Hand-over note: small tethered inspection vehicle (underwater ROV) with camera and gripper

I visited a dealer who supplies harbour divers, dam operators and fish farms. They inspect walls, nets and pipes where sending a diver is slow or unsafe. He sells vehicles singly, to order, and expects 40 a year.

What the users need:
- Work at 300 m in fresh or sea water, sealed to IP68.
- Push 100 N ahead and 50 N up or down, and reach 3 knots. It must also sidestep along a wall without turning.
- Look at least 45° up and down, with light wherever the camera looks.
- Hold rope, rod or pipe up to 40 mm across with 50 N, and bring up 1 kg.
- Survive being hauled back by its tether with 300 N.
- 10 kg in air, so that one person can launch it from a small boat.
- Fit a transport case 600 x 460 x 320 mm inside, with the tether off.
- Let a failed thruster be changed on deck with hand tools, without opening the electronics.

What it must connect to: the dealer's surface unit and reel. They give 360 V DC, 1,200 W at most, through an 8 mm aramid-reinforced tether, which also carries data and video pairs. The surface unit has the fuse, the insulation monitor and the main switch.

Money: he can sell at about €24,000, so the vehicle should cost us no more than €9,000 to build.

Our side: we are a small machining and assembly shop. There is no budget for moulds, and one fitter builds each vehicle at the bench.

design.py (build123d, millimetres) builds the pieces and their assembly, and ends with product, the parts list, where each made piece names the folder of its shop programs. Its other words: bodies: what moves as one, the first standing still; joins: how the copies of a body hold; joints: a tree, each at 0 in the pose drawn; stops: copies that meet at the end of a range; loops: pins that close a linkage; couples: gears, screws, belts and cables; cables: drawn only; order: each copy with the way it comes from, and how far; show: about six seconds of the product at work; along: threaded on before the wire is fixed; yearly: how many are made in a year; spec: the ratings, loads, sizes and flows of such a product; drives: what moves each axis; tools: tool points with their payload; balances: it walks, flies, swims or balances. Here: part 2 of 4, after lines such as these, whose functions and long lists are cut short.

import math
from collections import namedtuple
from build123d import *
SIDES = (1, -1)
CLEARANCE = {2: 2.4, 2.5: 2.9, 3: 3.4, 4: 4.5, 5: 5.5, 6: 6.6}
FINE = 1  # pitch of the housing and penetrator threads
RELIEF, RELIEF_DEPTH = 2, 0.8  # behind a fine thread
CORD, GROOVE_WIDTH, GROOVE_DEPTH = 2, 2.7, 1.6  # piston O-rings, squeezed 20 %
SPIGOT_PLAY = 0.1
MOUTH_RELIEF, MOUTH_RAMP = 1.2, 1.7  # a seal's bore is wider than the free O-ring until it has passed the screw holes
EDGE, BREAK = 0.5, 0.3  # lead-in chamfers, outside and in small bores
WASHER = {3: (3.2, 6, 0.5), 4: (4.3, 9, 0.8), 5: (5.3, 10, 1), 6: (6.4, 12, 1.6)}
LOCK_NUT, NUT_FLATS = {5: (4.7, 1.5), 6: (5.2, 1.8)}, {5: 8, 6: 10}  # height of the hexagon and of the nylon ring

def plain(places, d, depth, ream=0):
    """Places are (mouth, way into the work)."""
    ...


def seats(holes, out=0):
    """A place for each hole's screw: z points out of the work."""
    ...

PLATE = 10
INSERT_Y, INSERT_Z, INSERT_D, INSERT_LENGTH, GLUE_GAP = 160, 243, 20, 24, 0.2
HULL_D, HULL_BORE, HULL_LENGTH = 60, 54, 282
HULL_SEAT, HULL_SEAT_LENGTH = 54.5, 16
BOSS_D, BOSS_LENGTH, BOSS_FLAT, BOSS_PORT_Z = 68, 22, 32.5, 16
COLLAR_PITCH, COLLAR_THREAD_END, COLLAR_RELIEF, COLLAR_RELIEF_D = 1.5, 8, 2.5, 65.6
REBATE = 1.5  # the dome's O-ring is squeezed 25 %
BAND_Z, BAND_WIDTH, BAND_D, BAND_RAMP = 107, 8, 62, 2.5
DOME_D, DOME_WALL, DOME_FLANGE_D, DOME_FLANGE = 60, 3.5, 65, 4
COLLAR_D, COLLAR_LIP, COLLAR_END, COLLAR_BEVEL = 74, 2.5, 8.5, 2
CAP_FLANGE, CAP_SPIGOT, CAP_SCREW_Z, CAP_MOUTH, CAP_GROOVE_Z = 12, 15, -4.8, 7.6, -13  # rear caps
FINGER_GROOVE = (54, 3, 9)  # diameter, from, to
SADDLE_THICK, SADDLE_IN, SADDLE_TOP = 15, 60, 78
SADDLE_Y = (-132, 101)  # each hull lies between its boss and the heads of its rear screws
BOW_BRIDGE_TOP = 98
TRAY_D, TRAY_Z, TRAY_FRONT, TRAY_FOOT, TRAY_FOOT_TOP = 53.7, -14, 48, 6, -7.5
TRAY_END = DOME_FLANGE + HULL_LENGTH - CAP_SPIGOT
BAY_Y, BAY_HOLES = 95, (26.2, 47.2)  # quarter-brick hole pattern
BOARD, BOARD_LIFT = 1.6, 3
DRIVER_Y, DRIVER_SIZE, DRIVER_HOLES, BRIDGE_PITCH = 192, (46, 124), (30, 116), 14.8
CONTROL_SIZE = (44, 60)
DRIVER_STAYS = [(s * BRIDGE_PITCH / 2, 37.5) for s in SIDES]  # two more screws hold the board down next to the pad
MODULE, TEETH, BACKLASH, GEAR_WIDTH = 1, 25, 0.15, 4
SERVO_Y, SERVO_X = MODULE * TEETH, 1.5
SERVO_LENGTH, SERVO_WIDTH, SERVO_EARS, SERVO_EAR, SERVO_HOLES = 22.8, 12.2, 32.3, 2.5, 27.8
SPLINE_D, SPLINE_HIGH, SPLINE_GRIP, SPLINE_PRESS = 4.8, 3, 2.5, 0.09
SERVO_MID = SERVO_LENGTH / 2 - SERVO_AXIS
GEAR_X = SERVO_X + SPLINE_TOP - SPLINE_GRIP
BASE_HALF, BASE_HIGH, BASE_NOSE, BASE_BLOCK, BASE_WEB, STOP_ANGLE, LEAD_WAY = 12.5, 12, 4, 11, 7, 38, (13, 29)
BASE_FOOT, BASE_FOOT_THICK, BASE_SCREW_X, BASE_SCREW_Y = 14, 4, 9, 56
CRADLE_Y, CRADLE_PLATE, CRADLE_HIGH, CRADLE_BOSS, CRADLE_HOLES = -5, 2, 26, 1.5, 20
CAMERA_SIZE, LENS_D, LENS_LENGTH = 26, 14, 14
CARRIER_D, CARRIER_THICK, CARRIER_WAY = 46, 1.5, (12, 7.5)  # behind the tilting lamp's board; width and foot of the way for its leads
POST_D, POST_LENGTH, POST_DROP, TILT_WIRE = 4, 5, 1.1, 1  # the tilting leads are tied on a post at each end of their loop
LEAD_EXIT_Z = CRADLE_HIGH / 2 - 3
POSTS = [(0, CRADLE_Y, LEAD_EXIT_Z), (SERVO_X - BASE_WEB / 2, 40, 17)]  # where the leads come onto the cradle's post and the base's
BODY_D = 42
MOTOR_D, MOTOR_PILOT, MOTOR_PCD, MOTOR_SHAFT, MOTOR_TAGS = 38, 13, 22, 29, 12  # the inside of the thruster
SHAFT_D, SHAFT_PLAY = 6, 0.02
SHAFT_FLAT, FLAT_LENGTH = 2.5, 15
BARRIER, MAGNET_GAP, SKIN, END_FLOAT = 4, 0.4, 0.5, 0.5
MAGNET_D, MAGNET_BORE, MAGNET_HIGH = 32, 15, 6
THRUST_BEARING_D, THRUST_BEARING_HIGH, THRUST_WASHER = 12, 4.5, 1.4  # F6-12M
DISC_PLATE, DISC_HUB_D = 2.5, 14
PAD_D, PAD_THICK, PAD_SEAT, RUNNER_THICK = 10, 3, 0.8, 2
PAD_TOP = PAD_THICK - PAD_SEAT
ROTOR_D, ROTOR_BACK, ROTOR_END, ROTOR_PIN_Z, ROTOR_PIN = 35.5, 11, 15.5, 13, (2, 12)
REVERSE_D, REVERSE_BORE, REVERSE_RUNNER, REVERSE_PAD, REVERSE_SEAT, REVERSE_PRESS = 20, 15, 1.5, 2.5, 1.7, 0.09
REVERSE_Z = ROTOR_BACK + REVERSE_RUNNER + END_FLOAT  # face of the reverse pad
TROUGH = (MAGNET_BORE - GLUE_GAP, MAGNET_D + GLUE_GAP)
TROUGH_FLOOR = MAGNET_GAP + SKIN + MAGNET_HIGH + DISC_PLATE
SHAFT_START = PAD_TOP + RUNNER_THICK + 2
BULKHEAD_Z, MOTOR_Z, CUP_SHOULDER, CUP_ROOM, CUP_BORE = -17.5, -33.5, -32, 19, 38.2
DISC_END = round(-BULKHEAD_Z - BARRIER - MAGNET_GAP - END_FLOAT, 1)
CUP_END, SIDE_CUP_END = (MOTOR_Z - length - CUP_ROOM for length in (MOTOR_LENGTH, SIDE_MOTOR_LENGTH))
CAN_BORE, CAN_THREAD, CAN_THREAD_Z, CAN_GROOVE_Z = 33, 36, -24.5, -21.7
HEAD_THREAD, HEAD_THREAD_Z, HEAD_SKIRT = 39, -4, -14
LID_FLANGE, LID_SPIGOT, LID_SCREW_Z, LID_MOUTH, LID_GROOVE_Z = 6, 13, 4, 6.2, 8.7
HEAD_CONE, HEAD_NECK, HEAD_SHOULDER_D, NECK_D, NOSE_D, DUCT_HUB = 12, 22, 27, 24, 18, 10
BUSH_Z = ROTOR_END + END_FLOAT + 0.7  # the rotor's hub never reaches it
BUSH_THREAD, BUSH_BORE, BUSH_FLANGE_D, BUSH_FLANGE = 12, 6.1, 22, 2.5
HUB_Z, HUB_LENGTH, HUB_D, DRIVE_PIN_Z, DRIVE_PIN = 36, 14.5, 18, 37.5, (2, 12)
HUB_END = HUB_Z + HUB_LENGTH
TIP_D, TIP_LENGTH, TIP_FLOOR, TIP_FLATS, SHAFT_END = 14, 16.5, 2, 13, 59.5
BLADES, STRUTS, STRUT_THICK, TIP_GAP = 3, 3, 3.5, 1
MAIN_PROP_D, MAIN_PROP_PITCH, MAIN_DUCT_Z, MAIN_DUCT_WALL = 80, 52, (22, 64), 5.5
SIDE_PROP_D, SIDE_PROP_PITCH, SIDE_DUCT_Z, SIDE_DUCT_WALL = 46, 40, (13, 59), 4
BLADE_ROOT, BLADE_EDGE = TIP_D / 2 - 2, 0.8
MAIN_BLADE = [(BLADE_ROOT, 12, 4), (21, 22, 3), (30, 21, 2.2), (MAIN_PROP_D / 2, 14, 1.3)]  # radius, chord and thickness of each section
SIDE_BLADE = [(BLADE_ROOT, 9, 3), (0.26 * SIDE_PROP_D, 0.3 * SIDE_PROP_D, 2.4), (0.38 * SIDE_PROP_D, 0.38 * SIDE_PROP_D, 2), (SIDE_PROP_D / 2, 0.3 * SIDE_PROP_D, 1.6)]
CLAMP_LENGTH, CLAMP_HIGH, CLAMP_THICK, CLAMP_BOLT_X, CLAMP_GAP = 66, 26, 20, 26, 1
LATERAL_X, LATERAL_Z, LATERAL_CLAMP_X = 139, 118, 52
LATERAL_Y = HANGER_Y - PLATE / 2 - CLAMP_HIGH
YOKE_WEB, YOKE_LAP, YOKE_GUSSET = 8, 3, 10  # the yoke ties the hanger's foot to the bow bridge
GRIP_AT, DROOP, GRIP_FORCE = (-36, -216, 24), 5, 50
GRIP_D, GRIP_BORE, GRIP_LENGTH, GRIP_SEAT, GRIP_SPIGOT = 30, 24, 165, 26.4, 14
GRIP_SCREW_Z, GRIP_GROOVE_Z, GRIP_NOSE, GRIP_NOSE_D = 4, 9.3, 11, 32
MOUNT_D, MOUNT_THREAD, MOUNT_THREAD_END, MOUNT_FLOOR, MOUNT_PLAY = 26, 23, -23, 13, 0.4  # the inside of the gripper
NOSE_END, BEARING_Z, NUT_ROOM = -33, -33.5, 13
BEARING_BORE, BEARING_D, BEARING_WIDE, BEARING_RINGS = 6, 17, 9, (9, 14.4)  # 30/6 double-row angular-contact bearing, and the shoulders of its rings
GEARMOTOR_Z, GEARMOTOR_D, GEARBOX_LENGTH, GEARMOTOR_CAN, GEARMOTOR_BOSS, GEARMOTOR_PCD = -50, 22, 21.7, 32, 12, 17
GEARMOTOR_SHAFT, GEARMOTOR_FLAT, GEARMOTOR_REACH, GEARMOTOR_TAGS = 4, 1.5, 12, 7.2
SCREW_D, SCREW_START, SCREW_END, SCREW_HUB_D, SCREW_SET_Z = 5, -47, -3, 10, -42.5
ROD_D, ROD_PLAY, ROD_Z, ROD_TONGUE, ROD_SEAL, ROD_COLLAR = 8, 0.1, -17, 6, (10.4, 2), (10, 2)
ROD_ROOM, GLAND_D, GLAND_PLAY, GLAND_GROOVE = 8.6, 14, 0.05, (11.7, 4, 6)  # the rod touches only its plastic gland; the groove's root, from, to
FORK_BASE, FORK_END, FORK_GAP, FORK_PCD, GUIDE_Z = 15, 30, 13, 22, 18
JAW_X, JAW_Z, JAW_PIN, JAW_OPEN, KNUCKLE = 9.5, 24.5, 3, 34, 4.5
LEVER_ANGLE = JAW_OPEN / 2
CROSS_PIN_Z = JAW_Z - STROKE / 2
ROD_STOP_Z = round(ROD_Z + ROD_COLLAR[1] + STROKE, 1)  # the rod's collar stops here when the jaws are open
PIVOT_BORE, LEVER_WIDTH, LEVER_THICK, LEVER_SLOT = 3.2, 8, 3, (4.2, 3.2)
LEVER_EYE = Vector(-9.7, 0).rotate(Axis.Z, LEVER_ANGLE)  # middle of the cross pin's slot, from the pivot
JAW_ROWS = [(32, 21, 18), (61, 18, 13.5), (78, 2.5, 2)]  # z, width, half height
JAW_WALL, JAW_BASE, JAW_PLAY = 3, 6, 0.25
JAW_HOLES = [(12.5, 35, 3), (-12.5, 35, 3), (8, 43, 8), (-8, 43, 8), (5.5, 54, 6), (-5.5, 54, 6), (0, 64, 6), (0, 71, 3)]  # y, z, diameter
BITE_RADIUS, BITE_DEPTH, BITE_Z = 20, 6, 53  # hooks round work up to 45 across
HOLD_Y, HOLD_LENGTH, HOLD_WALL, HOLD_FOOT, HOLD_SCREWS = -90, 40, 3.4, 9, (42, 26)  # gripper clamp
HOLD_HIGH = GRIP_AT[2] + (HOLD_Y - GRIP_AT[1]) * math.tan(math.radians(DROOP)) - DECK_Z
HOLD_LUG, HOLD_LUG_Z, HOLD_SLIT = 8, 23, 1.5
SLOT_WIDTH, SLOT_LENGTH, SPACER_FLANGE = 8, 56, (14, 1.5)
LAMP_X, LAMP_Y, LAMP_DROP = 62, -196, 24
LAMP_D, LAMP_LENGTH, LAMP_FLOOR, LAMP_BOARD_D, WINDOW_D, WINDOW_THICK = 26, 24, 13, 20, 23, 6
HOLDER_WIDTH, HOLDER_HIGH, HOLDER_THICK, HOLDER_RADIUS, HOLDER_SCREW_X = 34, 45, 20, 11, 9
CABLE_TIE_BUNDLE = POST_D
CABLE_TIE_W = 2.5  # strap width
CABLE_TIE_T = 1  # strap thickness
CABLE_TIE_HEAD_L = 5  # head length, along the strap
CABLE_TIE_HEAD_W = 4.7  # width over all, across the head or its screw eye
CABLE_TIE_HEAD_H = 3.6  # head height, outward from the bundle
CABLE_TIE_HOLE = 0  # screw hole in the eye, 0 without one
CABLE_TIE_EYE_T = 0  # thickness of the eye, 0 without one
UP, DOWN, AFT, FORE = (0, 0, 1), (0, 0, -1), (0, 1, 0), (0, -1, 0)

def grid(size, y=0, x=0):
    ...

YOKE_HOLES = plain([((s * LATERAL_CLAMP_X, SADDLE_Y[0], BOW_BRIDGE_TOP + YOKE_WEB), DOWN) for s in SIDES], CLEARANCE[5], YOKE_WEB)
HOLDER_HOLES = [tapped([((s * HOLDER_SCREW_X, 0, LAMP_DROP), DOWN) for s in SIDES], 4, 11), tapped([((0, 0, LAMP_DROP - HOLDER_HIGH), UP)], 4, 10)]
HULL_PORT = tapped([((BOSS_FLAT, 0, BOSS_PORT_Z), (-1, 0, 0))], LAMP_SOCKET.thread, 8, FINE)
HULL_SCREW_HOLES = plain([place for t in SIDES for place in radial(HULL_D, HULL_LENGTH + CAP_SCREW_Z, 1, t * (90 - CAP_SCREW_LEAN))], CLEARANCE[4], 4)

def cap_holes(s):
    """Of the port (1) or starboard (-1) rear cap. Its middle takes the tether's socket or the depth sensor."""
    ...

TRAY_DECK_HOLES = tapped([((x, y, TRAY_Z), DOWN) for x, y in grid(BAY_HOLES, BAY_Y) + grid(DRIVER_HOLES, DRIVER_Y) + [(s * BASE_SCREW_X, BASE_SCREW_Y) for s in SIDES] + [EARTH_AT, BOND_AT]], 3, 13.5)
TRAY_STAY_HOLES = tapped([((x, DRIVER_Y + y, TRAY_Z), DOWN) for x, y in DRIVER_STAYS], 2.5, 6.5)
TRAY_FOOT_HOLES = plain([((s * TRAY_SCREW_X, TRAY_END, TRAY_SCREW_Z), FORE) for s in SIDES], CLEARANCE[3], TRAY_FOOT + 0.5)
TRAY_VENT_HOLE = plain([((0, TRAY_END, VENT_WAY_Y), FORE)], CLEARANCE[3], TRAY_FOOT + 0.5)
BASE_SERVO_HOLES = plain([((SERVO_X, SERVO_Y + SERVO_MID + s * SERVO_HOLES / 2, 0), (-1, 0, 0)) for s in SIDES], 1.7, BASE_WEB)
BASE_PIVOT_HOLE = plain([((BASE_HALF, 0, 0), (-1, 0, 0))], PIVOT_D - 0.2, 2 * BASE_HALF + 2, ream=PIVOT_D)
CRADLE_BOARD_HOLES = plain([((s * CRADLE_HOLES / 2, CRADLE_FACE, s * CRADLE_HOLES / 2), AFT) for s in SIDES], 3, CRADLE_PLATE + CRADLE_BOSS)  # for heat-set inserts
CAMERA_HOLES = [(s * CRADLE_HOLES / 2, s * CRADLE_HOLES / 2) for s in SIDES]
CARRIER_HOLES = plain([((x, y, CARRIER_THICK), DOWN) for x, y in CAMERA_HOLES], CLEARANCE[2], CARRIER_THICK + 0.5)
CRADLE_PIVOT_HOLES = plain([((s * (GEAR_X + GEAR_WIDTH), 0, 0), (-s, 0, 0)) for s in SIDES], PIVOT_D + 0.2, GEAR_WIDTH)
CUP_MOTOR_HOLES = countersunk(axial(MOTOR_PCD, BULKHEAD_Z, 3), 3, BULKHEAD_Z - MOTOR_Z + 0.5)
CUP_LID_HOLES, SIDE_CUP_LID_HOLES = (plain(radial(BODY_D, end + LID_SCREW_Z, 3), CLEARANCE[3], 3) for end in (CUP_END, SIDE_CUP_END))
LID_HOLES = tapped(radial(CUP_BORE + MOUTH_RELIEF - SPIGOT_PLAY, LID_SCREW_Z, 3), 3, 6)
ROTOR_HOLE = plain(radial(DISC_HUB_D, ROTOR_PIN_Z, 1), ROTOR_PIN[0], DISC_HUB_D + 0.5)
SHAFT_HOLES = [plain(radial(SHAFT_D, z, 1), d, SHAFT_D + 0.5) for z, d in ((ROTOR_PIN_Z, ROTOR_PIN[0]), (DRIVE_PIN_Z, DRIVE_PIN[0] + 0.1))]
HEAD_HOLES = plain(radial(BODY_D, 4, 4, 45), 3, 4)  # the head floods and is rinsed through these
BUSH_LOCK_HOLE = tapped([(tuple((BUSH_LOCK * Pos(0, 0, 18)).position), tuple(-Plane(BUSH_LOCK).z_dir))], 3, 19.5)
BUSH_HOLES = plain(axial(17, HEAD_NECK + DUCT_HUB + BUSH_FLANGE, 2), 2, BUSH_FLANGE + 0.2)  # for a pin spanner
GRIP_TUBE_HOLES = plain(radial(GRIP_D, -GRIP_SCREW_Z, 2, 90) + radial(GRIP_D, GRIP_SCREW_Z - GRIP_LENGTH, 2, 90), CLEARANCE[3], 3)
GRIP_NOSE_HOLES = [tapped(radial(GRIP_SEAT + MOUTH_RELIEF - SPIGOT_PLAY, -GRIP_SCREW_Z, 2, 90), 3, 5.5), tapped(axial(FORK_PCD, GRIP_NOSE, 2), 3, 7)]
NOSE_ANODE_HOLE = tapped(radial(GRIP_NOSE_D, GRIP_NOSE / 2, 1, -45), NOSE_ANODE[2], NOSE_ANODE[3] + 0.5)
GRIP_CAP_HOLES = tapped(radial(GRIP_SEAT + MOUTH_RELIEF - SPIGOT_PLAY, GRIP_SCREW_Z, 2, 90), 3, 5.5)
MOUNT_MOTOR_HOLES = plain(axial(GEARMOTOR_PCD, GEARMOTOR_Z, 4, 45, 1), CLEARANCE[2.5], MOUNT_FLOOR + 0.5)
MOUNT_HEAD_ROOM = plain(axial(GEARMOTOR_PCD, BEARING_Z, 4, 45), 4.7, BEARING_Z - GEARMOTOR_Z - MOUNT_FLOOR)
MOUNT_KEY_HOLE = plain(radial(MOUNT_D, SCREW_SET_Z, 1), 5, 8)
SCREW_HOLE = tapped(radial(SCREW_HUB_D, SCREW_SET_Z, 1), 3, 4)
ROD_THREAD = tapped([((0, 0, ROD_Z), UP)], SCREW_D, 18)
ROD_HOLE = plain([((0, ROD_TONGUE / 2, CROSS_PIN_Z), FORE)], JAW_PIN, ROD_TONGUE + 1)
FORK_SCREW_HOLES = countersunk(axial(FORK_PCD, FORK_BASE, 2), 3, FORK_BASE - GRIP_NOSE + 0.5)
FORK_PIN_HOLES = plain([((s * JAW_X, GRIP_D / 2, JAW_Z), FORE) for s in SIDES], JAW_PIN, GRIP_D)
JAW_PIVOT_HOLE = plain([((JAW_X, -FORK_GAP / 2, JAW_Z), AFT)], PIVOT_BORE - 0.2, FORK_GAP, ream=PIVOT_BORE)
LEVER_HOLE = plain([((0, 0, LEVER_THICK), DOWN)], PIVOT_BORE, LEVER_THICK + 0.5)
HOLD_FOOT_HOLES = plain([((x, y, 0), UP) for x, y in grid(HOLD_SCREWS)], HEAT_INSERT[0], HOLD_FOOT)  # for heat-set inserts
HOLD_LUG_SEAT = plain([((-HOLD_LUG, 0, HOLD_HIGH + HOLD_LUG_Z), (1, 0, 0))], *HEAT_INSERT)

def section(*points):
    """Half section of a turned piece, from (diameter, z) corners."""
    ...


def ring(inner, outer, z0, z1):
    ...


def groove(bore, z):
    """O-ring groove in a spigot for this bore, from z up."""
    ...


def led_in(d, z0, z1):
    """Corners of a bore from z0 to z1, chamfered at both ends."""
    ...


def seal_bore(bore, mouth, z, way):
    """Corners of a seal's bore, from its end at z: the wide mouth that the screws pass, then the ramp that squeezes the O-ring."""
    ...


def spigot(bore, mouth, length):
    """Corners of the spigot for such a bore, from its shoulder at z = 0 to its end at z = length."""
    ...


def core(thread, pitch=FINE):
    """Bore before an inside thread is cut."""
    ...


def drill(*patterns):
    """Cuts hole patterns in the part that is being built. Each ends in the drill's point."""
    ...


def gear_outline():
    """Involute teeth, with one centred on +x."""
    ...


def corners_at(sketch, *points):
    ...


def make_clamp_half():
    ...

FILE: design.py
def make_thruster_yoke():
    """Caps both lateral clamps and is screwed on the bow bridge, so that the hanger is held at its foot too."""
    back, top, half = LATERAL_Y - CLAMP_HIGH, BOW_BRIDGE_TOP + YOKE_WEB, make_clamp_half()
    with BuildPart() as yoke:
        with BuildSketch(Plane.XY.offset(BOW_BRIDGE_TOP)) as web:
            with Locations((0, back + YOKE_LAP)):
                Rectangle(2 * LATERAL_CLAMP_X + CLAMP_THICK, back + YOKE_LAP - SADDLE_Y[0] + SADDLE_THICK / 2, align=(Align.CENTER, Align.MAX))
            fillet(web.vertices().group_by(Axis.Y)[0], 4)
        extrude(amount=YOKE_WEB)
        with Locations(*CLAMPS[2:]):
            add(half)
        with BuildSketch(*[Plane.YZ.offset(s * LATERAL_CLAMP_X) for s in SIDES]):
            Polygon((back - YOKE_GUSSET, top), (back, top), (back, top + YOKE_GUSSET), align=None)
        extrude(amount=CLAMP_THICK / 2, both=True)
        drill(YOKE_HOLES)
    return yoke.part


# ---------------------------------------------------------------- hull pieces
def make_hull_tube():
    seat = HULL_LENGTH - HULL_SEAT_LENGTH
    band = (BAND_Z - BAND_WIDTH / 2, BAND_Z + BAND_WIDTH / 2)
    with BuildPart() as tube:
        revolve(section((HULL_BORE, 0), (DOME_D, 0), (DOME_D, REBATE), (BOSS_D - 2, REBATE), (BOSS_D, REBATE + 1), (BOSS_D, BOSS_LENGTH - EDGE), (BOSS_D - 1, BOSS_LENGTH),
                        (HULL_D, BOSS_LENGTH), (HULL_D, band[0] - BAND_RAMP), (BAND_D, band[0]), (BAND_D, band[1]), (HULL_D, band[1] + BAND_RAMP), (HULL_D, HULL_LENGTH),
                        *seal_bore(HULL_SEAT, CAP_MOUTH, HULL_LENGTH, -1), (HULL_SEAT, seat), (HULL_BORE, seat - 1)), Axis.Z)
        revolve(ring(COLLAR_RELIEF_D, BOSS_D, COLLAR_THREAD_END, COLLAR_THREAD_END + COLLAR_RELIEF), Axis.Z, mode=Mode.SUBTRACT)
        with Locations((BOSS_FLAT, 0, COLLAR_THREAD_END + 1)):  # seat of the bow lamp's socket
            Box(5, BOSS_D, BOSS_LENGTH, align=(Align.MIN, Align.CENTER, Align.MIN), mode=Mode.SUBTRACT)
        drill(HULL_PORT, HULL_SCREW_HOLES)
    return tube.part


def make_dome_collar():
    front, bore, lip = -DOME_FLANGE - COLLAR_LIP, core(BOSS_D, COLLAR_PITCH), DOME_D + 0.4
    with BuildPart() as collar:
        revolve(section((lip, front), (COLLAR_D - 2 * COLLAR_BEVEL, front), (COLLAR_D, front + COLLAR_BEVEL), (COLLAR_D, COLLAR_END - EDGE), (COLLAR_D - 1, COLLAR_END),
                        (BOSS_D, COLLAR_END), (BOSS_D, 0), (bore, 0), (bore, -DOME_FLANGE), (lip, -DOME_FLANGE)), Axis.Z)
    return collar.part


def rear_cap(s):
    with BuildPart() as cap:
        revolve(section((0, CAP_FLANGE), (HULL_D - 2, CAP_FLANGE), (HULL_D, CAP_FLANGE - 1), (HULL_D, 0), *spigot(HULL_SEAT, CAP_MOUTH, -CAP_SPIGOT), (0, -CAP_SPIGOT)), Axis.Z)
        revolve(groove(HULL_SEAT, CAP_GROOVE_Z), Axis.Z, mode=Mode.SUBTRACT)
        revolve(ring(FINGER_GROOVE[0], HULL_D, *FINGER_GROOVE[1:]), Axis.Z, mode=Mode.SUBTRACT)
        drill(*cap_holes(s))
    return cap.part


def make_port_rear_cap():
    return rear_cap(1)


def make_starboard_rear_cap():
    return rear_cap(-1)


def make_tray():
    """Its round back lies on the hull's wall in heat paste."""
    half = math.sqrt((TRAY_D / 2) ** 2 - TRAY_Z**2) - 1
    with BuildPart() as tray:
        with BuildSketch(Plane.XZ.offset(-TRAY_END)):
            Circle(TRAY_D / 2)
            with Locations((0, TRAY_FOOT_TOP)):
                Rectangle(2 * round(half), TRAY_D, align=(Align.CENTER, Align.MAX), mode=Mode.INTERSECT)
        extrude(amount=TRAY_END - TRAY_FRONT)
        with Locations((0, TRAY_END - TRAY_FOOT, TRAY_Z)):
            Box(TRAY_D, TRAY_END, TRAY_D, align=(Align.CENTER, Align.MAX, Align.MIN), mode=Mode.SUBTRACT)
        drill(TRAY_DECK_HOLES, TRAY_STAY_HOLES, TRAY_FOOT_HOLES, TRAY_VENT_HOLE)
    return tray.part


def tie_post(x, y, z):
    """A round post with a flat top, on which leads lie at this height."""
    with BuildSketch(Plane.XZ.offset(-y)) as post:
        with Locations((x, z - POST_DROP)):
            Circle(POST_D / 2)
        with Locations((x, z - TILT_WIRE / 2)):
            Rectangle(POST_D, POST_D, align=(Align.CENTER, Align.MIN), mode=Mode.SUBTRACT)
    return post.sketch


def make_tilt_base():
    """The wedge behind the pivot stops the cradle just past its travel. The cradle's leads swing in the way through its top."""
    slope = math.radians(STOP_ANGLE)
    apex = -BASE_NOSE / math.sin(slope)
    knee = apex + BASE_HIGH / math.tan(slope)
    with BuildPart() as base:
        with BuildSketch(Plane.YZ) as nose:
            Polygon((apex, 0), (knee, -BASE_HIGH), (BASE_BLOCK, -BASE_HIGH), (BASE_BLOCK, BASE_HIGH), (knee, BASE_HIGH), align=None)
            fillet(corners_at(nose, (apex, 0)), BASE_NOSE)
        extrude(amount=BASE_HALF, both=True)
        with BuildSketch(Plane.YZ.offset(SERVO_X)):
            Polygon((BASE_BLOCK, -BASE_HIGH), (TRAY_FRONT + BASE_FOOT, -BASE_HIGH), (TRAY_FRONT, BASE_HIGH), (BASE_BLOCK, BASE_HIGH), align=None)
            with Locations((SERVO_Y + SERVO_MID, 0)):
                Rectangle(SERVO_LENGTH + 0.5, SERVO_WIDTH + 0.5, mode=Mode.SUBTRACT)
        extrude(amount=-BASE_WEB)
        with Locations((0, 0, BASE_NOSE)):
            Box(*LEAD_WAY, BASE_HIGH, align=(Align.CENTER, Align.CENTER, Align.MIN), mode=Mode.SUBTRACT)
        extrude(tie_post(*POSTS[1]), POST_LENGTH, dir=AFT)
        with Locations(Vector(POSTS[1]) - (0, 0, TILT_WIRE / 2)):
            Box(POST_D + 1, POST_D, POSTS[1][2] - BASE_HIGH, align=(Align.CENTER, Align.MAX, Align.MAX))
        with Locations((0, TRAY_FRONT, TRAY_Z)):
            Box(2 * BASE_HALF, BASE_FOOT, BASE_FOOT_THICK, align=(Align.CENTER, Align.MIN, Align.MIN))
        drill(BASE_SERVO_HOLES, BASE_PIVOT_HOLE, plain([((s * BASE_SCREW_X, BASE_SCREW_Y, TRAY_Z + BASE_FOOT_THICK), DOWN) for s in SIDES], CLEARANCE[3], BASE_FOOT_THICK))
    return base.part


def make_tilt_cradle():
    outer = GEAR_X + GEAR_WIDTH
    with BuildPart() as cradle:
        with Locations((0, CRADLE_Y, 0)):
            Box(2 * outer, CRADLE_PLATE, CRADLE_HIGH, align=(Align.CENTER, Align.MAX, Align.CENTER))
        with BuildSketch(Plane.YZ.offset(GEAR_X)):  # the cheek that is a gear sector
            add(gear_outline())
            Polygon((CRADLE_Y, -10), (0, -TEETH), (TEETH, 0), (0, TEETH), (CRADLE_Y, 10), align=None, mode=Mode.INTERSECT)
        extrude(amount=GEAR_WIDTH)
        with BuildSketch(Plane.YZ.offset(-outer)):
            Circle(-CRADLE_Y)
            Rectangle(-CRADLE_Y, -2 * CRADLE_Y, align=(Align.MAX, Align.CENTER))
        extrude(amount=GEAR_WIDTH)
        with Locations(*seats(CRADLE_BOARD_HOLES)):
            Cylinder(2.8, CRADLE_BOSS, align=(Align.CENTER, Align.CENTER, Align.MAX))
        with Locations((0, CRADLE_Y, LEAD_EXIT_Z - TILT_WIRE / 2)):  # way for the leads
            Box(6, 2 * CRADLE_PLATE, CRADLE_HIGH, align=(Align.CENTER, Align.CENTER, Align.MIN), mode=Mode.SUBTRACT)
        extrude(tie_post(*POSTS[0]), POST_LENGTH, dir=AFT)
        drill(CRADLE_BOARD_HOLES, CRADLE_PIVOT_HOLES)
    return cradle.part


def make_servo_pinion():
    with BuildPart() as pinion:
        extrude(gear_outline(), GEAR_WIDTH)
        bore = SPLINE_D - SPLINE_PRESS
        revolve(section((0, 0), (bore + 2 * BREAK, 0), (bore, BREAK), (bore, SPLINE_GRIP), (2.2, SPLINE_GRIP), (2.2, GEAR_WIDTH), (0, GEAR_WIDTH)), Axis.Z, mode=Mode.SUBTRACT)
    return pinion.part


def board_outline(size, holes, d):
    with BuildSketch() as outline:
        RectangleRounded(*size, 2)
        with Locations(*holes):
            Circle(d / 2, mode=Mode.SUBTRACT)
    return outline.sketch


def make_driver_board():
    with BuildPart() as board:
        with BuildSketch():
            add(board_outline(DRIVER_SIZE, grid(DRIVER_HOLES), 3.2))
            with Locations(*DRIVER_STAYS):
                Circle(2.7 / 2, mode=Mode.SUBTRACT)
        extrude(amount=BOARD)
    return board.part


def make_control_board():
    with BuildPart() as board:
        extrude(board_outline(CONTROL_SIZE, grid(BAY_HOLES), 3.2), BOARD)
    return board.part


def make_tilt_lamp_board():
    with BuildPart() as board:
        extrude(board_outline((CAMERA_SIZE, CAMERA_SIZE), CAMERA_HOLES, 2.2), BOARD)
    return board.part


def make_lamp_carrier():
    """The lamp's board lies on it in heat paste. It sheds the board's 1.3 W into the dome at 35 K over the air."""
    width, foot = CARRIER_WAY
    with BuildPart() as carrier:
        with BuildSketch() as outline:
            Circle(CARRIER_D / 2)
            with Locations((0, foot)):
                Rectangle(width, CARRIER_D, align=(Align.CENTER, Align.MIN), mode=Mode.SUBTRACT)
            fillet(outline.vertices().filter_by_position(Axis.Y, foot, CARRIER_D), 1.5)
        extrude(amount=CARRIER_THICK)
        drill(CARRIER_HOLES)
    return carrier.part


# ---------------------------------------------------------------- thruster pieces
def motor_cup(end, lid_holes):
    """The motor lies in heat paste against the wall, which the water cools."""
    land = CAN_BORE - SPIGOT_PLAY
    with BuildPart() as cup:
        revolve(section((MOTOR_PILOT + 0.05, BULKHEAD_Z), (land - 1, BULKHEAD_Z), (land, BULKHEAD_Z - EDGE), (land, CAN_THREAD_Z), (CAN_THREAD - 1.4, CAN_THREAD_Z), (CAN_THREAD, CAN_THREAD_Z - 0.7),
                        (CAN_THREAD, CUP_SHOULDER), (BODY_D, CUP_SHOULDER), (BODY_D, end), *seal_bore(CUP_BORE, LID_MOUTH, end, 1), (CUP_BORE, MOTOR_Z),
                        (MOTOR_PILOT + 0.05, MOTOR_Z)), Axis.Z)
        revolve(groove(CAN_BORE, CAN_GROOVE_Z), Axis.Z, mode=Mode.SUBTRACT)
        revolve(ring(CAN_THREAD - 2 * RELIEF_DEPTH, CAN_THREAD, CUP_SHOULDER, CUP_SHOULDER + RELIEF), Axis.Z, mode=Mode.SUBTRACT)
        drill(CUP_MOTOR_HOLES, lid_holes)
    return cup.part


def make_motor_cup():
    return motor_cup(CUP_END, CUP_LID_HOLES)


def make_lateral_motor_cup():
    return motor_cup(SIDE_CUP_END, SIDE_CUP_LID_HOLES)


def lid_section(d, bore, length, thread):
    """A flanged plug for a tube's end, with a penetrator's thread through it."""
    return section((thread, -LID_FLANGE), (d - 3, -LID_FLANGE), (d, 1.5 - LID_FLANGE), (d, 0), *spigot(bore, LID_MOUTH, length),
                   (thread - FINE, length), (thread - FINE, 12 - LID_FLANGE), (thread, 12 - LID_FLANGE))


def make_cable_cap():
    with BuildPart() as cap:
        revolve(lid_section(BODY_D, CUP_BORE, LID_SPIGOT, 10), Axis.Z)
        revolve(groove(CUP_BORE, LID_GROOVE_Z), Axis.Z, mode=Mode.SUBTRACT)
        drill(LID_HOLES)
    return cap.part


def make_barrier_can():
    """An insulator: it takes no eddy loss from the magnets and makes no cell with the cup. At 30 bar its wall is stressed to 40 MPa and sags 0.15."""
    neck, mouth = HEAD_THREAD - 2 * RELIEF_DEPTH, core(CAN_THREAD)
    with BuildPart() as can:
        revolve(section((0, -PAD_SEAT), (PAD_D + GLUE_GAP / 2, -PAD_SEAT), (PAD_D + GLUE_GAP / 2, 0), (neck - 1, 0), (neck, -EDGE),
                        (neck, HEAD_THREAD_Z), (HEAD_THREAD, HEAD_THREAD_Z - RELIEF_DEPTH), (HEAD_THREAD, HEAD_SKIRT), (BODY_D, HEAD_SKIRT), (BODY_D, CUP_SHOULDER),
                        (CAN_THREAD, CUP_SHOULDER), (CAN_THREAD, CAN_THREAD_Z), (mouth, CAN_THREAD_Z), (mouth, CAN_THREAD_Z + 1.5), (CAN_BORE, CAN_THREAD_Z + 3),
                        (CAN_BORE, -BARRIER - BREAK), (CAN_BORE - 2 * BREAK, -BARRIER), (0, -BARRIER)), Axis.Z)
        revolve(ring(neck, HEAD_THREAD, HEAD_SKIRT, HEAD_SKIRT + RELIEF), Axis.Z, mode=Mode.SUBTRACT)
    return can.part


def d_bore():
    """Slides on the motor's D shaft."""
    with BuildSketch() as bore:
        Circle(SHAFT_D / 2)
        with Locations((SHAFT_FLAT + SHAFT_PLAY, 0)):
            Rectangle(SHAFT_D, SHAFT_D, align=(Align.MIN, Align.CENTER), mode=Mode.SUBTRACT)
    return bore.sketch


DISC_FACE = THRUST_BEARING_HIGH - MAGNET_GAP


def disc_blank():
    """z = 0 is the magnet's free face."""
    pilot, back, mouth, bore = MAGNET_BORE - 0.1, MAGNET_HIGH + DISC_PLATE, SHAFT_D + 2 * BREAK, 2 * SHAFT_FLAT
    with BuildPart() as blank:
        revolve(section((pilot - 2 * BREAK, DISC_FACE), (pilot, DISC_FACE + BREAK), (pilot, MAGNET_HIGH), (MAGNET_D, MAGNET_HIGH), (MAGNET_D, back - EDGE), (MAGNET_D - 1, back),
                        (DISC_HUB_D, back), (DISC_HUB_D, DISC_END - EDGE), (DISC_HUB_D - 1, DISC_END), (mouth, DISC_END), (bore, DISC_END - (mouth - bore) / 2),
                        (bore, DISC_FACE + (mouth - bore) / 2), (mouth, DISC_FACE)), Axis.Z)
    return blank.part


def make_magnet_disc():
    """The dry rotor. It floats on the motor's shaft, so that the magnets' pull goes through the thrust bearing into the barrier and none into the motor."""
    with BuildPart() as disc:
        add(disc_blank())
        extrude(d_bore(), DISC_END, mode=Mode.SUBTRACT)
    return disc.part


def rotor_blank():
    seat, room, mouth = PAD_D + GLUE_GAP / 2, PAD_D + 1.2, PAD_TOP + EDGE
    with BuildPart() as blank:
        revolve(section((0, PAD_TOP + RUNNER_THICK), (seat, PAD_TOP + RUNNER_THICK), (seat, mouth), (room, mouth), (room, MAGNET_GAP), (ROTOR_D, MAGNET_GAP), (ROTOR_D, ROTOR_BACK - 1),
                        (ROTOR_D - 2, ROTOR_BACK), (DISC_HUB_D, ROTOR_BACK), (DISC_HUB_D, ROTOR_END - BREAK), (DISC_HUB_D - 2 * BREAK, ROTOR_END),
                        *led_in(SHAFT_D, ROTOR_END, SHAFT_START)[:2], (SHAFT_D, SHAFT_START), (0, SHAFT_START)), Axis.Z)
    return blank.part

def make_rotor_cup():
    """The wet rotor. Back iron and magnet are potted in its trough. The shaft stands on the floor of its bore, over the thrust runner. The reverse runner lies on its back."""
    with BuildPart() as cup:
        add(rotor_blank())
        revolve(ring(*TROUGH, MAGNET_GAP, TROUGH_FLOOR), Axis.Z, mode=Mode.SUBTRACT)
        drill(ROTOR_HOLE)
    return cup.part


def make_back_iron():
    return make_ring(MAGNET_BORE, MAGNET_D, DISC_PLATE)


def make_wet_shaft():
    """The propeller's drive pin slides into its hole by hand, and the propeller's slot keeps it there."""
    d, shoulder = SHAFT_D - SHAFT_PLAY, HUB_END - 1
    with BuildPart() as shaft:
        revolve(section((0, SHAFT_START), (d - 2 * BREAK, SHAFT_START), (d, SHAFT_START + BREAK), (d, shoulder), (3.8, shoulder), (3.8, shoulder + 1.5), (5, shoulder + 1.5),
                        (5, SHAFT_END - 0.6), (3.8, SHAFT_END), (0, SHAFT_END)), Axis.Z)
        drill(*SHAFT_HOLES)
    return shaft.part


def make_thruster_head():
    """The reverse pad is pressed into the seat behind its cone."""
    end, bore = HEAD_NECK + DUCT_HUB - 0.2, core(HEAD_THREAD)
    seat, floor = REVERSE_D - REVERSE_PRESS, REVERSE_Z + REVERSE_PAD
    with BuildPart() as head:
        revolve(section((HEAD_THREAD, HEAD_SKIRT), (BODY_D, HEAD_SKIRT), (BODY_D, HEAD_CONE), (HEAD_SHOULDER_D, HEAD_NECK), (NOSE_D, HEAD_NECK), (NOSE_D, end - EDGE), (NOSE_D - 1, end),
                        (BUSH_THREAD, end), (BUSH_THREAD, BUSH_Z), (REVERSE_BORE, BUSH_Z), (REVERSE_BORE, floor), (seat, floor), *reversed(led_in(seat, floor - REVERSE_SEAT, floor)[:2]),
                        (bore, HEAD_CONE - 0.5), (bore, HEAD_THREAD_Z + 1), (HEAD_THREAD, HEAD_THREAD_Z + 1)), Axis.Z)
        drill(HEAD_HOLES, BUSH_LOCK_HOLE)
    return head.part


def make_shaft_bush():
    """Water-lubricated bearing. Its flange clamps the duct on the head, and a set screw locks it."""
    seat, neck = HEAD_NECK + DUCT_HUB, BUSH_THREAD - 2 * RELIEF_DEPTH
    with BuildPart() as bush:
        revolve(section((neck, BUSH_Z), (BUSH_THREAD, BUSH_Z + RELIEF_DEPTH), (BUSH_THREAD, seat), (BUSH_FLANGE_D, seat), (BUSH_FLANGE_D, seat + BUSH_FLANGE - EDGE),
                        (BUSH_FLANGE_D - 1, seat + BUSH_FLANGE), *led_in(BUSH_BORE, seat + BUSH_FLANGE, BUSH_Z)), Axis.Z)
        revolve(ring(neck, BUSH_THREAD, seat - RELIEF, seat), Axis.Z, mode=Mode.SUBTRACT)
        drill(BUSH_HOLES)
    return bush.part


def duct(propeller_d, span, wall):
    throat, (inlet, outlet) = propeller_d / 2 + TIP_GAP, span
    lip = throat + wall - 2
    with BuildPart() as nozzle:
        with BuildSketch(Plane.XZ):
            with BuildLine():
                Line((throat, outlet), (throat, inlet + 12))
                bell = TangentArc((throat, inlet + 12), (lip - 0.5, inlet + 1), tangent=(0, -1))
                nose = TangentArc(bell @ 1, (lip + 1.4, inlet + 1.6), tangent=bell % 1)
                ThreePointArc(nose @ 1, (throat + wall, inlet + 14), (throat + 2, outlet))
                Line((throat + 2, outlet), (throat, outlet))
            make_face()
        revolve(axis=Axis.Z)
        with BuildSketch(Plane.XY.offset(HEAD_NECK + 2)):
            with PolarLocations(0, STRUTS, 60):
                Rectangle(throat + wall - 1.8, STRUT_THICK, align=(Align.MIN, Align.CENTER))
        extrude(amount=DUCT_HUB - 2)
        revolve(ring(0, NECK_D, HEAD_NECK, HEAD_NECK + DUCT_HUB), Axis.Z)
        revolve(section((0, HEAD_NECK), *led_in(NOSE_D + 0.3, HEAD_NECK, HEAD_NECK + DUCT_HUB), (0, HEAD_NECK + DUCT_HUB)), Axis.Z, mode=Mode.SUBTRACT)
    return nozzle.part


def make_main_duct():
    return duct(MAIN_PROP_D, MAIN_DUCT_Z, MAIN_DUCT_WALL)


def make_lateral_duct():
    return duct(SIDE_PROP_D, SIDE_DUCT_Z, SIDE_DUCT_WALL)


def foil(chord, thick, rotation):
    """A blade section of two arcs with thin round edges, which works alike ahead and astern."""
    half, edge = (chord - BLADE_EDGE) / 2, BLADE_EDGE / 2
    slope = 2 * math.atan((thick / 2 - edge) / half)
    x, y = half + edge * math.sin(slope), edge * math.cos(slope)
    with BuildSketch(mode=Mode.PRIVATE) as lens:
        with BuildLine():
            for side in (1, -1):
                ThreePointArc((-side * x, side * y), (0, side * thick / 2), (side * x, side * y))
                ThreePointArc((side * x, side * y), (side * chord / 2, 0), (side * x, -side * y))
        make_face()
    add(lens.sketch, rotation=rotation)


def propeller(d, pitch, stations, outline):
    """Right-handed, of constant pitch. The slot in the hub takes the shaft's cross pin."""
    middle = HUB_Z + HUB_LENGTH / 2
    with BuildPart() as blade:
        for r, chord, thick in stations:
            with BuildSketch(Plane.YZ.offset(r).shift_origin((r, 0, middle))):
                outline(chord, thick, rotation=math.degrees(math.atan(pitch / (2 * math.pi * r))))
        loft()
        Cylinder(d / 2 - 0.01, 4 * middle, mode=Mode.INTERSECT)
    with BuildPart() as wheel:
        revolve(section((0, HUB_Z), (HUB_D, HUB_Z), (TIP_D, HUB_END), (0, HUB_END)), Axis.Z)
        with PolarLocations(0, BLADES):
            add(blade.part)
        revolve(section((0, HUB_Z), *led_in(SHAFT_D + 0.2, HUB_Z, HUB_END), (0, HUB_END)), Axis.Z, mode=Mode.SUBTRACT)
        with Locations((0, 0, DRIVE_PIN_Z + DRIVE_PIN[0] / 2)):
            Box(DRIVE_PIN[1] + 0.6, DRIVE_PIN[0] + 0.2, 5, align=(Align.CENTER, Align.CENTER, Align.MAX), mode=Mode.SUBTRACT)
    return wheel.part


def make_right_propeller():
    return propeller(MAIN_PROP_D, MAIN_PROP_PITCH, MAIN_BLADE, foil)


def make_left_propeller():
    right = make_right_propeller()
    with BuildPart() as wheel:
        add(right)
        mirror(about=Plane.XZ, mode=Mode.REPLACE)
    return wheel.part


def make_lateral_propeller():
    return propeller(SIDE_PROP_D, SIDE_PROP_PITCH, SIDE_BLADE, SlotOverall)


def make_propeller_tip():
    """A fairing round the propeller's lock nut, which slides in from the side. Its flats take a spanner."""
    with BuildPart() as tip:
        with BuildSketch(Plane.XZ):
            with BuildLine():
                Polyline((1.5, TIP_LENGTH), (0, TIP_LENGTH), (0, 0), (TIP_D / 2, 0), (TIP_D / 2, 5))
                TangentArc((TIP_D / 2, 5), (1.5, TIP_LENGTH), tangent=(0, 1))
            make_face()
        revolve(axis=Axis.Z)
        with BuildSketch(Plane.XY.offset(TIP_FLOOR)):
            RegularPolygon(4.1, 6, major_radius=False)
            Rectangle(TIP_D, 8.2, align=(Align.MIN, Align.CENTER))
        extrude(amount=sum(LOCK_NUT[5]) + 0.3, mode=Mode.SUBTRACT)
        revolve(ring(0, WASHER[5][0], 0, SHAFT_END - HUB_END + 1), Axis.Z, mode=Mode.SUBTRACT)
        Box(2 * TIP_D, TIP_FLATS, 2 * TIP_LENGTH + 2, mode=Mode.INTERSECT)
    return tip.part


# ---------------------------------------------------------------- gripper pieces
GRIP_BORED = (GEARMOTOR_Z - 2, GRIP_SPIGOT + 1 - GRIP_LENGTH)  # the tube is bored this far from each end, for all that fits in it


def make_gripper_tube():
    front, rear = GRIP_BORED
    with BuildPart() as tube:
        revolve(section((GRIP_D - 0.4, 0), (GRIP_D, -0.2), (GRIP_D, 0.2 - GRIP_LENGTH), (GRIP_D - 0.4, -GRIP_LENGTH), *seal_bore(GRIP_SEAT, LID_MOUTH, -GRIP_LENGTH, 1), (GRIP_SEAT, rear),
                        (GRIP_BORE, rear + 2), (GRIP_BORE, front - 2), (GRIP_SEAT, front), *reversed(seal_bore(GRIP_SEAT, LID_MOUTH, 0, -1))), Axis.Z)
        drill(GRIP_TUBE_HOLES)
    return tube.part


def make_gripper_nose():
    neck = MOUNT_THREAD - 2 * RELIEF_DEPTH
    with BuildPart() as nose:
        revolve(section((GLAND_D + 1, GRIP_NOSE), (GRIP_NOSE_D - 1, GRIP_NOSE), (GRIP_NOSE_D, GRIP_NOSE - EDGE), (GRIP_NOSE_D, 0), *spigot(GRIP_SEAT, LID_MOUTH, -GRIP_SPIGOT),
                        (MOUNT_THREAD, -GRIP_SPIGOT), (MOUNT_THREAD, MOUNT_THREAD_END + RELIEF_DEPTH), (neck, MOUNT_THREAD_END), (neck, NOSE_END), (BEARING_D + 0.6, NOSE_END),
                        (BEARING_D, NOSE_END + EDGE), (BEARING_D, BEARING_Z + BEARING_WIDE), (NUT_ROOM, BEARING_Z + BEARING_WIDE), (NUT_ROOM, ROD_STOP_Z), (ROD_ROOM, ROD_STOP_Z),
                        (ROD_ROOM, 0), (GLAND_D, 0), (GLAND_D, GRIP_NOSE - MOUTH_RAMP)), Axis.Z)
        revolve(groove(GRIP_SEAT, -GRIP_GROOVE_Z - GROOVE_WIDTH), Axis.Z, mode=Mode.SUBTRACT)
        revolve(ring(neck, MOUNT_THREAD, -GRIP_SPIGOT - RELIEF, -GRIP_SPIGOT), Axis.Z, mode=Mode.SUBTRACT)
        drill(*GRIP_NOSE_HOLES, NOSE_ANODE_HOLE)
    return nose.part


def make_rod_gland():
    """Guides and seals the bronze rod, and keeps it off the aluminium nose. The fork shuts it in."""
    d, seal = GLAND_D - GLAND_PLAY, GRIP_NOSE - ROD_SEAL[1]
    with BuildPart() as gland:
        revolve(section((ROD_D + 2 * BREAK, 0), (d - 1, 0), (d, EDGE), (d, GRIP_NOSE), (ROD_SEAL[0], GRIP_NOSE), (ROD_SEAL[0], seal), (ROD_D, seal), (ROD_D, BREAK)), Axis.Z)
        revolve(ring(GLAND_GROOVE[0], GLAND_D, *GLAND_GROOVE[1:]), Axis.Z, mode=Mode.SUBTRACT)
    return gland.part


def make_gripper_cap():
    with BuildPart() as cap:
        revolve(lid_section(GRIP_D, GRIP_SEAT, GRIP_SPIGOT, 8), Axis.Z)
        revolve(groove(GRIP_SEAT, GRIP_GROOVE_Z), Axis.Z, mode=Mode.SUBTRACT)
        drill(GRIP_CAP_HOLES)
    return cap.part


def make_motor_mount():
    """Screwed onto the nose, its step clamps the bearing's outer ring."""
    floor, bore, mouth = GEARMOTOR_Z + MOUNT_FLOOR, core(MOUNT_THREAD), -GRIP_SPIGOT - MOUNT_PLAY
    with BuildPart() as mount:
        revolve(section((GEARMOTOR_BOSS + 0.1, GEARMOTOR_Z), (MOUNT_D - 1, GEARMOTOR_Z), (MOUNT_D, GEARMOTOR_Z + EDGE), (MOUNT_D, mouth), (MOUNT_THREAD, mouth),
                        (MOUNT_THREAD, MOUNT_THREAD_END - 1.5), (bore, MOUNT_THREAD_END - 1.5), (bore, BEARING_Z), (BEARING_RINGS[1], BEARING_Z), (BEARING_RINGS[1], floor),
                        (GEARMOTOR_BOSS + 0.1, floor)), Axis.Z)
        with Locations(*seats(MOUNT_HEAD_ROOM)):
            Cylinder(MOUNT_HEAD_ROOM.d / 2, MOUNT_HEAD_ROOM.depth, align=(Align.CENTER, Align.CENTER, Align.MAX), mode=Mode.SUBTRACT)
        drill(MOUNT_MOTOR_HOLES, MOUNT_KEY_HOLE)
    return mount.part


SCREW_SOCKET = plain([((0, 0, SCREW_START), UP)], GEARMOTOR_SHAFT + 0.05, GEARMOTOR_Z + GEARMOTOR_REACH + 1 - SCREW_START)


def make_lead_screw():
    """Its nut clamps the bearing's inner ring, so that the bearing takes the thrust both ways: 770 N at the most."""
    seat_end = BEARING_Z + BEARING_WIDE - 3
    with BuildPart() as screw:
        revolve(section((0, SCREW_START), (SCREW_HUB_D - 1, SCREW_START), (SCREW_HUB_D, SCREW_START + EDGE), (SCREW_HUB_D, BEARING_Z - 2), (BEARING_RINGS[0] - 0.5, BEARING_Z - 2),
                        (BEARING_RINGS[0] - 0.5, BEARING_Z), (BEARING_BORE, BEARING_Z), (BEARING_BORE, seat_end - BREAK), (BEARING_BORE - 2 * BREAK, seat_end), (SCREW_D, seat_end),
                        (SCREW_D, SCREW_END - 0.6), (SCREW_D - 1.2, SCREW_END), (0, SCREW_END)), Axis.Z)
        drill(SCREW_SOCKET, SCREW_HOLE)
    return screw.part


TONGUE_Z, ROD_END = CROSS_PIN_Z - 6.5, CROSS_PIN_Z + 4


def make_push_rod():
    d, collar, shoulder = ROD_D - ROD_PLAY, ROD_COLLAR[0], ROD_Z + ROD_COLLAR[1]
    with BuildPart() as rod:
        revolve(section((0, ROD_Z), (collar - 1, ROD_Z), (collar, ROD_Z + EDGE), (collar, shoulder), (d, shoulder), (d, ROD_END - EDGE), (d - 1, ROD_END), (0, ROD_END)), Axis.Z)
        with Locations(*[(0, s * (ROD_TONGUE + ROD_D) / 2, TONGUE_Z) for s in SIDES]):
            Box(2 * ROD_D, ROD_D, 2 * ROD_D, align=(Align.CENTER, Align.CENTER, Align.MIN), mode=Mode.SUBTRACT)
        drill(ROD_THREAD, ROD_HOLE)
    return rod.part


def make_gripper_fork():
    """The slot in its cheeks guides the cross pin, so that the rod can't turn."""
    with BuildPart() as fork:
        revolve(section((ROD_D + 0.2, GRIP_NOSE), (GRIP_D - 1, GRIP_NOSE), (GRIP_D, GRIP_NOSE + EDGE), (GRIP_D, FORK_END - 2), (GRIP_D - 4, FORK_END), (ROD_D + 0.2, FORK_END)), Axis.Z)
        with Locations((0, 0, FORK_BASE)):
            Box(2 * GRIP_D, FORK_GAP, GRIP_D, align=(Align.CENTER, Align.CENTER, Align.MIN), mode=Mode.SUBTRACT)
        with Locations((0, 0, GUIDE_Z)):
            Box(JAW_PIN + 0.2, 2 * GRIP_D, GRIP_D, align=(Align.CENTER, Align.CENTER, Align.MIN), mode=Mode.SUBTRACT)
        drill(FORK_SCREW_HOLES, FORK_PIN_HOLES)
    return fork.part


def beak_section(z, width, half, start):
    with BuildSketch(Plane.XY.offset(z)) as sketch:
        Polygon((start, -half), (0.6 * width, -half), (width, -0.6 * half), (width, 0.6 * half), (0.6 * width, half), (start, half), align=None)
    return sketch.sketch


def make_jaw():
    """Half of a hollow beak. The other half is the same piece, turned about the gripper's axis."""
    (z0, w0, h0), (z1, w1, h1), (z2, _, _) = JAW_ROWS
    inside = [(z0 + JAW_BASE, w0 - JAW_WALL - 0.6, h0 - JAW_WALL - 0.9), (z1 - 1, w1 - JAW_WALL, h1 - JAW_WALL), (z2 - 6, 3.5, 2.5)]
    knuckle_half = FORK_GAP / 2 - JAW_PLAY
    with BuildPart() as jaw:
        loft([beak_section(*row, 0.05) for row in JAW_ROWS], ruled=True)
        loft([beak_section(*row, -1) for row in inside], ruled=True, mode=Mode.SUBTRACT)
        with BuildSketch(Plane.YZ):
            for y, z, d in JAW_HOLES:
                with Locations((y, z)):
                    Circle(d / 2)
        extrude(amount=w0, mode=Mode.SUBTRACT)
        with BuildSketch(Plane.XZ):  # a bite in the rims centres a rope, rod or pipe
            with Locations((BITE_DEPTH - BITE_RADIUS, BITE_Z)):
                Circle(BITE_RADIUS)
        extrude(amount=h0, both=True, mode=Mode.SUBTRACT)
        with BuildSketch(Plane.XZ.offset(knuckle_half)):
            with Locations((JAW_X, JAW_Z)):
                Circle(KNUCKLE)
            Polygon((JAW_X - KNUCKLE, JAW_Z), (JAW_X + KNUCKLE, JAW_Z), (w0 - 2, z0), (JAW_X - KNUCKLE, z0), align=None)
        extrude(amount=LEVER_THICK + GLUE_GAP / 2 - 2 * knuckle_half)
        with Locations((JAW_X, knuckle_half - LEVER_THICK / 2, z0)):  # socket of the lever's tang
            Box(LEVER_WIDTH + GLUE_GAP, LEVER_THICK + GLUE_GAP, JAW_BASE, align=(Align.CENTER, Align.CENTER, Align.MIN), mode=Mode.SUBTRACT)
        drill(JAW_PIVOT_HOLE)
    return jaw.part


def make_jaw_lever():
    """Bell crank about the jaw's pivot: the cross pin works in its slot, and its tang is bonded into the jaw."""
    with BuildPart() as lever:
        with BuildSketch() as outline:
            SlotCenterPoint(LEVER_EYE / 2, LEVER_EYE, LEVER_WIDTH)
            Rectangle(LEVER_WIDTH, JAW_ROWS[0][0] + JAW_BASE - JAW_Z, align=(Align.CENTER, Align.MIN))
            fillet(outline.vertices().sort_by_distance((-LEVER_WIDTH / 2, LEVER_WIDTH / 2))[0], LEVER_THICK / 2)
            chamfer(outline.vertices().group_by(Axis.Y)[-1], EDGE)
            with Locations(LEVER_EYE):
                SlotOverall(*LEVER_SLOT, rotation=LEVER_ANGLE, mode=Mode.SUBTRACT)
        extrude(amount=LEVER_THICK)
        drill(LEVER_HOLE)
    return lever.part


def make_gripper_clamp():
    bore = Plane((0, 0, HOLD_HIGH), z_dir=Vector(AFT).rotate(Axis.X, DROOP)).location
    with BuildPart() as clamp:
        with Locations(bore):
            Cylinder(GRIP_D / 2 + HOLD_WALL, HOLD_LENGTH + 10)
        with BuildSketch():
            RectangleRounded(HOLD_SCREWS[0] + 10, HOLD_LENGTH, 4)
        extrude(amount=HOLD_FOOT)
        with Locations((0, 0, HOLD_HIGH)):
            Box(2 * HOLD_LUG, 14, HOLD_LUG_Z + 5, align=(Align.CENTER, Align.CENTER, Align.MIN))
            Box(HOLD_SLIT, 2 * HOLD_LENGTH, 2 * GRIP_D, align=(Align.CENTER, Align.CENTER, Align.MIN), mode=Mode.SUBTRACT)
        Box(4 * GRIP_D, HOLD_LENGTH, 4 * GRIP_D, align=(Align.CENTER, Align.CENTER, Align.MIN), mode=Mode.INTERSECT)
        with Locations(bore):
            Cylinder(GRIP_D / 2 + 0.05, 2 * HOLD_LENGTH, mode=Mode.SUBTRACT)
        drill(HOLD_FOOT_HOLES, HOLD_LUG_SEAT, plain([((HOLD_LUG, 0, HOLD_HIGH + HOLD_LUG_Z), (-1, 0, 0))], CLEARANCE[4], 2 * HOLD_LUG))
    return clamp.part


def make_slot_spacer():
    flange, thick = SPACER_FLANGE
    with BuildPart() as spacer:
        revolve(section((4.3, -thick), (flange, -thick), (flange, 0), (SLOT_WIDTH - 0.2, 0), (SLOT_WIDTH - 0.2, PLATE - 1), (SLOT_WIDTH - 1.2, PLATE - EDGE), (4.3, PLATE - EDGE)), Axis.Z)
    return spacer.part


# ---------------------------------------------------------------- bow lamp pieces
def make_lamp_holder():
    with BuildPart() as holder:
        with BuildSketch(Plane.XZ) as outline:
            with Locations((0, LAMP_DROP)):
                Rectangle(HOLDER_WIDTH, HOLDER_HIGH, align=(Align.CENTER, Align.MAX))
            fillet(outline.vertices().group_by(Axis.Y)[0], HOLDER_RADIUS)
            Circle(LAMP_D / 2 + 0.05, mode=Mode.SUBTRACT)
        extrude(amount=HOLDER_THICK / 2, both=True)
        drill(*HOLDER_HOLES)
    return holder.part


def make_lamp_body():
    seat, room = LAMP_LENGTH - WINDOW_THICK, LAMP_BOARD_D + 0.4
    with BuildPart() as body:
        revolve(section((8, 0), (LAMP_D - 2, 0), (LAMP_D, 1), (LAMP_D, LAMP_LENGTH - 0.3), (LAMP_D - 0.6, LAMP_LENGTH), (WINDOW_D + GLUE_GAP + 2 * BREAK, LAMP_LENGTH),
                        (WINDOW_D + GLUE_GAP, LAMP_LENGTH - BREAK), (WINDOW_D + GLUE_GAP, seat), (room, seat), (room, LAMP_FLOOR), (8 - FINE, LAMP_FLOOR), (8 - FINE, 9), (8, 9)), Axis.Z)
    return body.part


def make_lamp_window():
    with BuildPart() as window:
        Cylinder(WINDOW_D / 2, WINDOW_THICK, align=(Align.CENTER, Align.CENTER, Align.MIN))
    return window.part


def make_bow_lamp_board():
    with BuildPart() as board:
        Cylinder(LAMP_BOARD_D / 2, BOARD, align=(Align.CENTER, Align.CENTER, Align.MIN))
    return board.part


# ---------------------------------------------------------------- bought parts
def make_screw(standard, d, length):
    """z = 0 is the face that bears on the work, or the top of a countersunk or set screw."""
    tip = [(0, -length), (0.78 * d, -length), (d, 0.11 * d - length)]
    cap = {2: 3.8, 2.5: 4.5, 3: 5.5, 4: 7, 5: 8.5}.get(d)
    top, key, head = {
        "ISO4762": lambda: (d, 0.8 * d, [(d, 0), (cap, 0), (cap, 0.9 * d), (0.9 * cap, d)]),
        "ISO7380": lambda: (0.55 * d, 0.63 * d, [(d, 0), (1.9 * d, 0), (1.9 * d, 0.08 * d), (1.6 * d, 0.3 * d), (0.9 * d, 0.55 * d)]),
        "ISO10642": lambda: (0, 0.63 * d, [(d, -0.62 * d), (2.24 * d, 0)]),
        "ISO4026": lambda: (0, 0.5 * d, [(d, 0)]),
    }[standard]()
    with BuildPart() as screw:
        revolve(section(*tip, *head, (0, top)), Axis.Z)
        with BuildSketch(Plane.XY.offset(top)):
            RegularPolygon(key / 2, 6, major_radius=False)
        extrude(amount=-0.45 * d, mode=Mode.SUBTRACT)
    return screw.part


def make_tapping_screw(d, length=9.5):
    head, high, crown = {2.2: (4.2, 1.8, 2.8), 3.5: (6.6, 2.9, 4.5)}[d]
    with BuildPart() as screw:
        revolve(section((0, -length), (0.2 * d, -length), (d, 0.8 * d - length), (d, 0), (head, 0), (head, 0.58 * high), (crown, high), (0, high)), Axis.Z)
        with Locations(*[Location((0, 0, high), (0, 0, angle)) for angle in (0, 90)]):
            Box(0.9 * d, 0.18 * d, 0.9 * high, mode=Mode.SUBTRACT)
    return screw.part


def make_insert(d, length):
    with BuildPart() as insert:
        revolve(ring(d, d + 1, -length, 0), Axis.Z)
    return insert.part


def make_lock_nut(d=5):
    (high, insert), flats = LOCK_NUT[d], NUT_FLATS[d]
    with BuildPart() as nut:
        with BuildSketch():
            RegularPolygon(flats / 2, 6, major_radius=False)
            Circle(d / 2, mode=Mode.SUBTRACT)
        extrude(amount=high)
        revolve(section((d, high), (0.94 * flats, high), (0.8 * flats, high + insert), (d, high + insert)), Axis.Z)
    return nut.part


def make_ring(inner, outer, high):
    with BuildPart() as part:
        revolve(ring(inner, outer, 0, high), Axis.Z)
    return part.part


def make_pin(d, length):
    with BuildPart() as pin:
        Cylinder(d / 2, length, align=(Align.CENTER, Align.CENTER, Align.MIN))
        chamfer(pin.edges().filter_by(GeomType.CIRCLE), 0.1 * d)
    return pin.part


def make_grooved_pin(d, length):
    """Three grooves swell its middle third, which is drawn as pressed in."""
    with BuildPart() as pin:
        add(make_pin(d, length))
        revolve(section((0, length / 3), (d, length / 3), (d + 0.08, length / 3 + 1), (d + 0.08, 2 * length / 3 - 1), (d, 2 * length / 3), (0, 2 * length / 3)), Axis.Z)
        with Locations((0, 0, length / 2)):
            with PolarLocations(d / 2, 3):
                Box(0.5, 0.25, length / 3, mode=Mode.SUBTRACT)
    return pin.part


def make_spring_pin(d, length):
    with BuildPart() as pin:
        add(make_pin(d, length))
        revolve(ring(0, 0.6 * d, 0, length), Axis.Z, mode=Mode.SUBTRACT)
        Box(d, 0.12 * d, length, align=(Align.MIN, Align.CENTER, Align.MIN), mode=Mode.SUBTRACT)
    return pin.part


def make_cable_tie_tie():
    r = CABLE_TIE_BUNDLE / 2
    with BuildPart() as tie:
        with Locations((-r - CABLE_TIE_T / 2, 0, -r - CABLE_TIE_HEAD_H / 2)):
            Box(CABLE_TIE_HEAD_L, CABLE_TIE_HEAD_W, CABLE_TIE_HEAD_H)
            fillet(tie.edges().filter_by(Axis.Z), CABLE_TIE_HEAD_L / 5)
            fillet(tie.faces().sort_by(Axis.Z)[0].edges(), CABLE_TIE_T / 3)
            Box(CABLE_TIE_T * 2, CABLE_TIE_W + 0.6, CABLE_TIE_HEAD_H, mode=Mode.SUBTRACT)  # the slot for the tail
            Box(CABLE_TIE_T, CABLE_TIE_W, CABLE_TIE_HEAD_H)  # the tail, cut flush
        with BuildSketch(Plane.XZ):  # the strap leaves the head sideways and comes back down into it
            Circle(r + CABLE_TIE_T)
            with Locations((-(r + CABLE_TIE_T) / 2, -(r + CABLE_TIE_T) / 2)):
                Rectangle(r + CABLE_TIE_T, r + CABLE_TIE_T)
            Circle(r, mode=Mode.SUBTRACT)
            with Locations((-r / 2, -r / 2)):
                Rectangle(r, r, mode=Mode.SUBTRACT)
        extrude(amount=CABLE_TIE_W / 2, both=True)
        if CABLE_TIE_HOLE:  # the screw eye below the head, its back flush with the head's side, so that the tail runs along the wall
            with BuildSketch(Plane((-r - CABLE_TIE_T / 2 - CABLE_TIE_HEAD_L / 2, 0, -r - CABLE_TIE_HEAD_H - CABLE_TIE_HOLE), (0, 1, 0), (1, 0, 0))):
                Circle(CABLE_TIE_HOLE)
                with Locations((0, CABLE_TIE_HOLE / 2 + 0.5)):
                    Rectangle(1.4 * CABLE_TIE_HOLE, CABLE_TIE_HOLE + 1)
                Circle(CABLE_TIE_HOLE / 2, mode=Mode.SUBTRACT)
            extrude(amount=CABLE_TIE_EYE_T)
    return tie.part
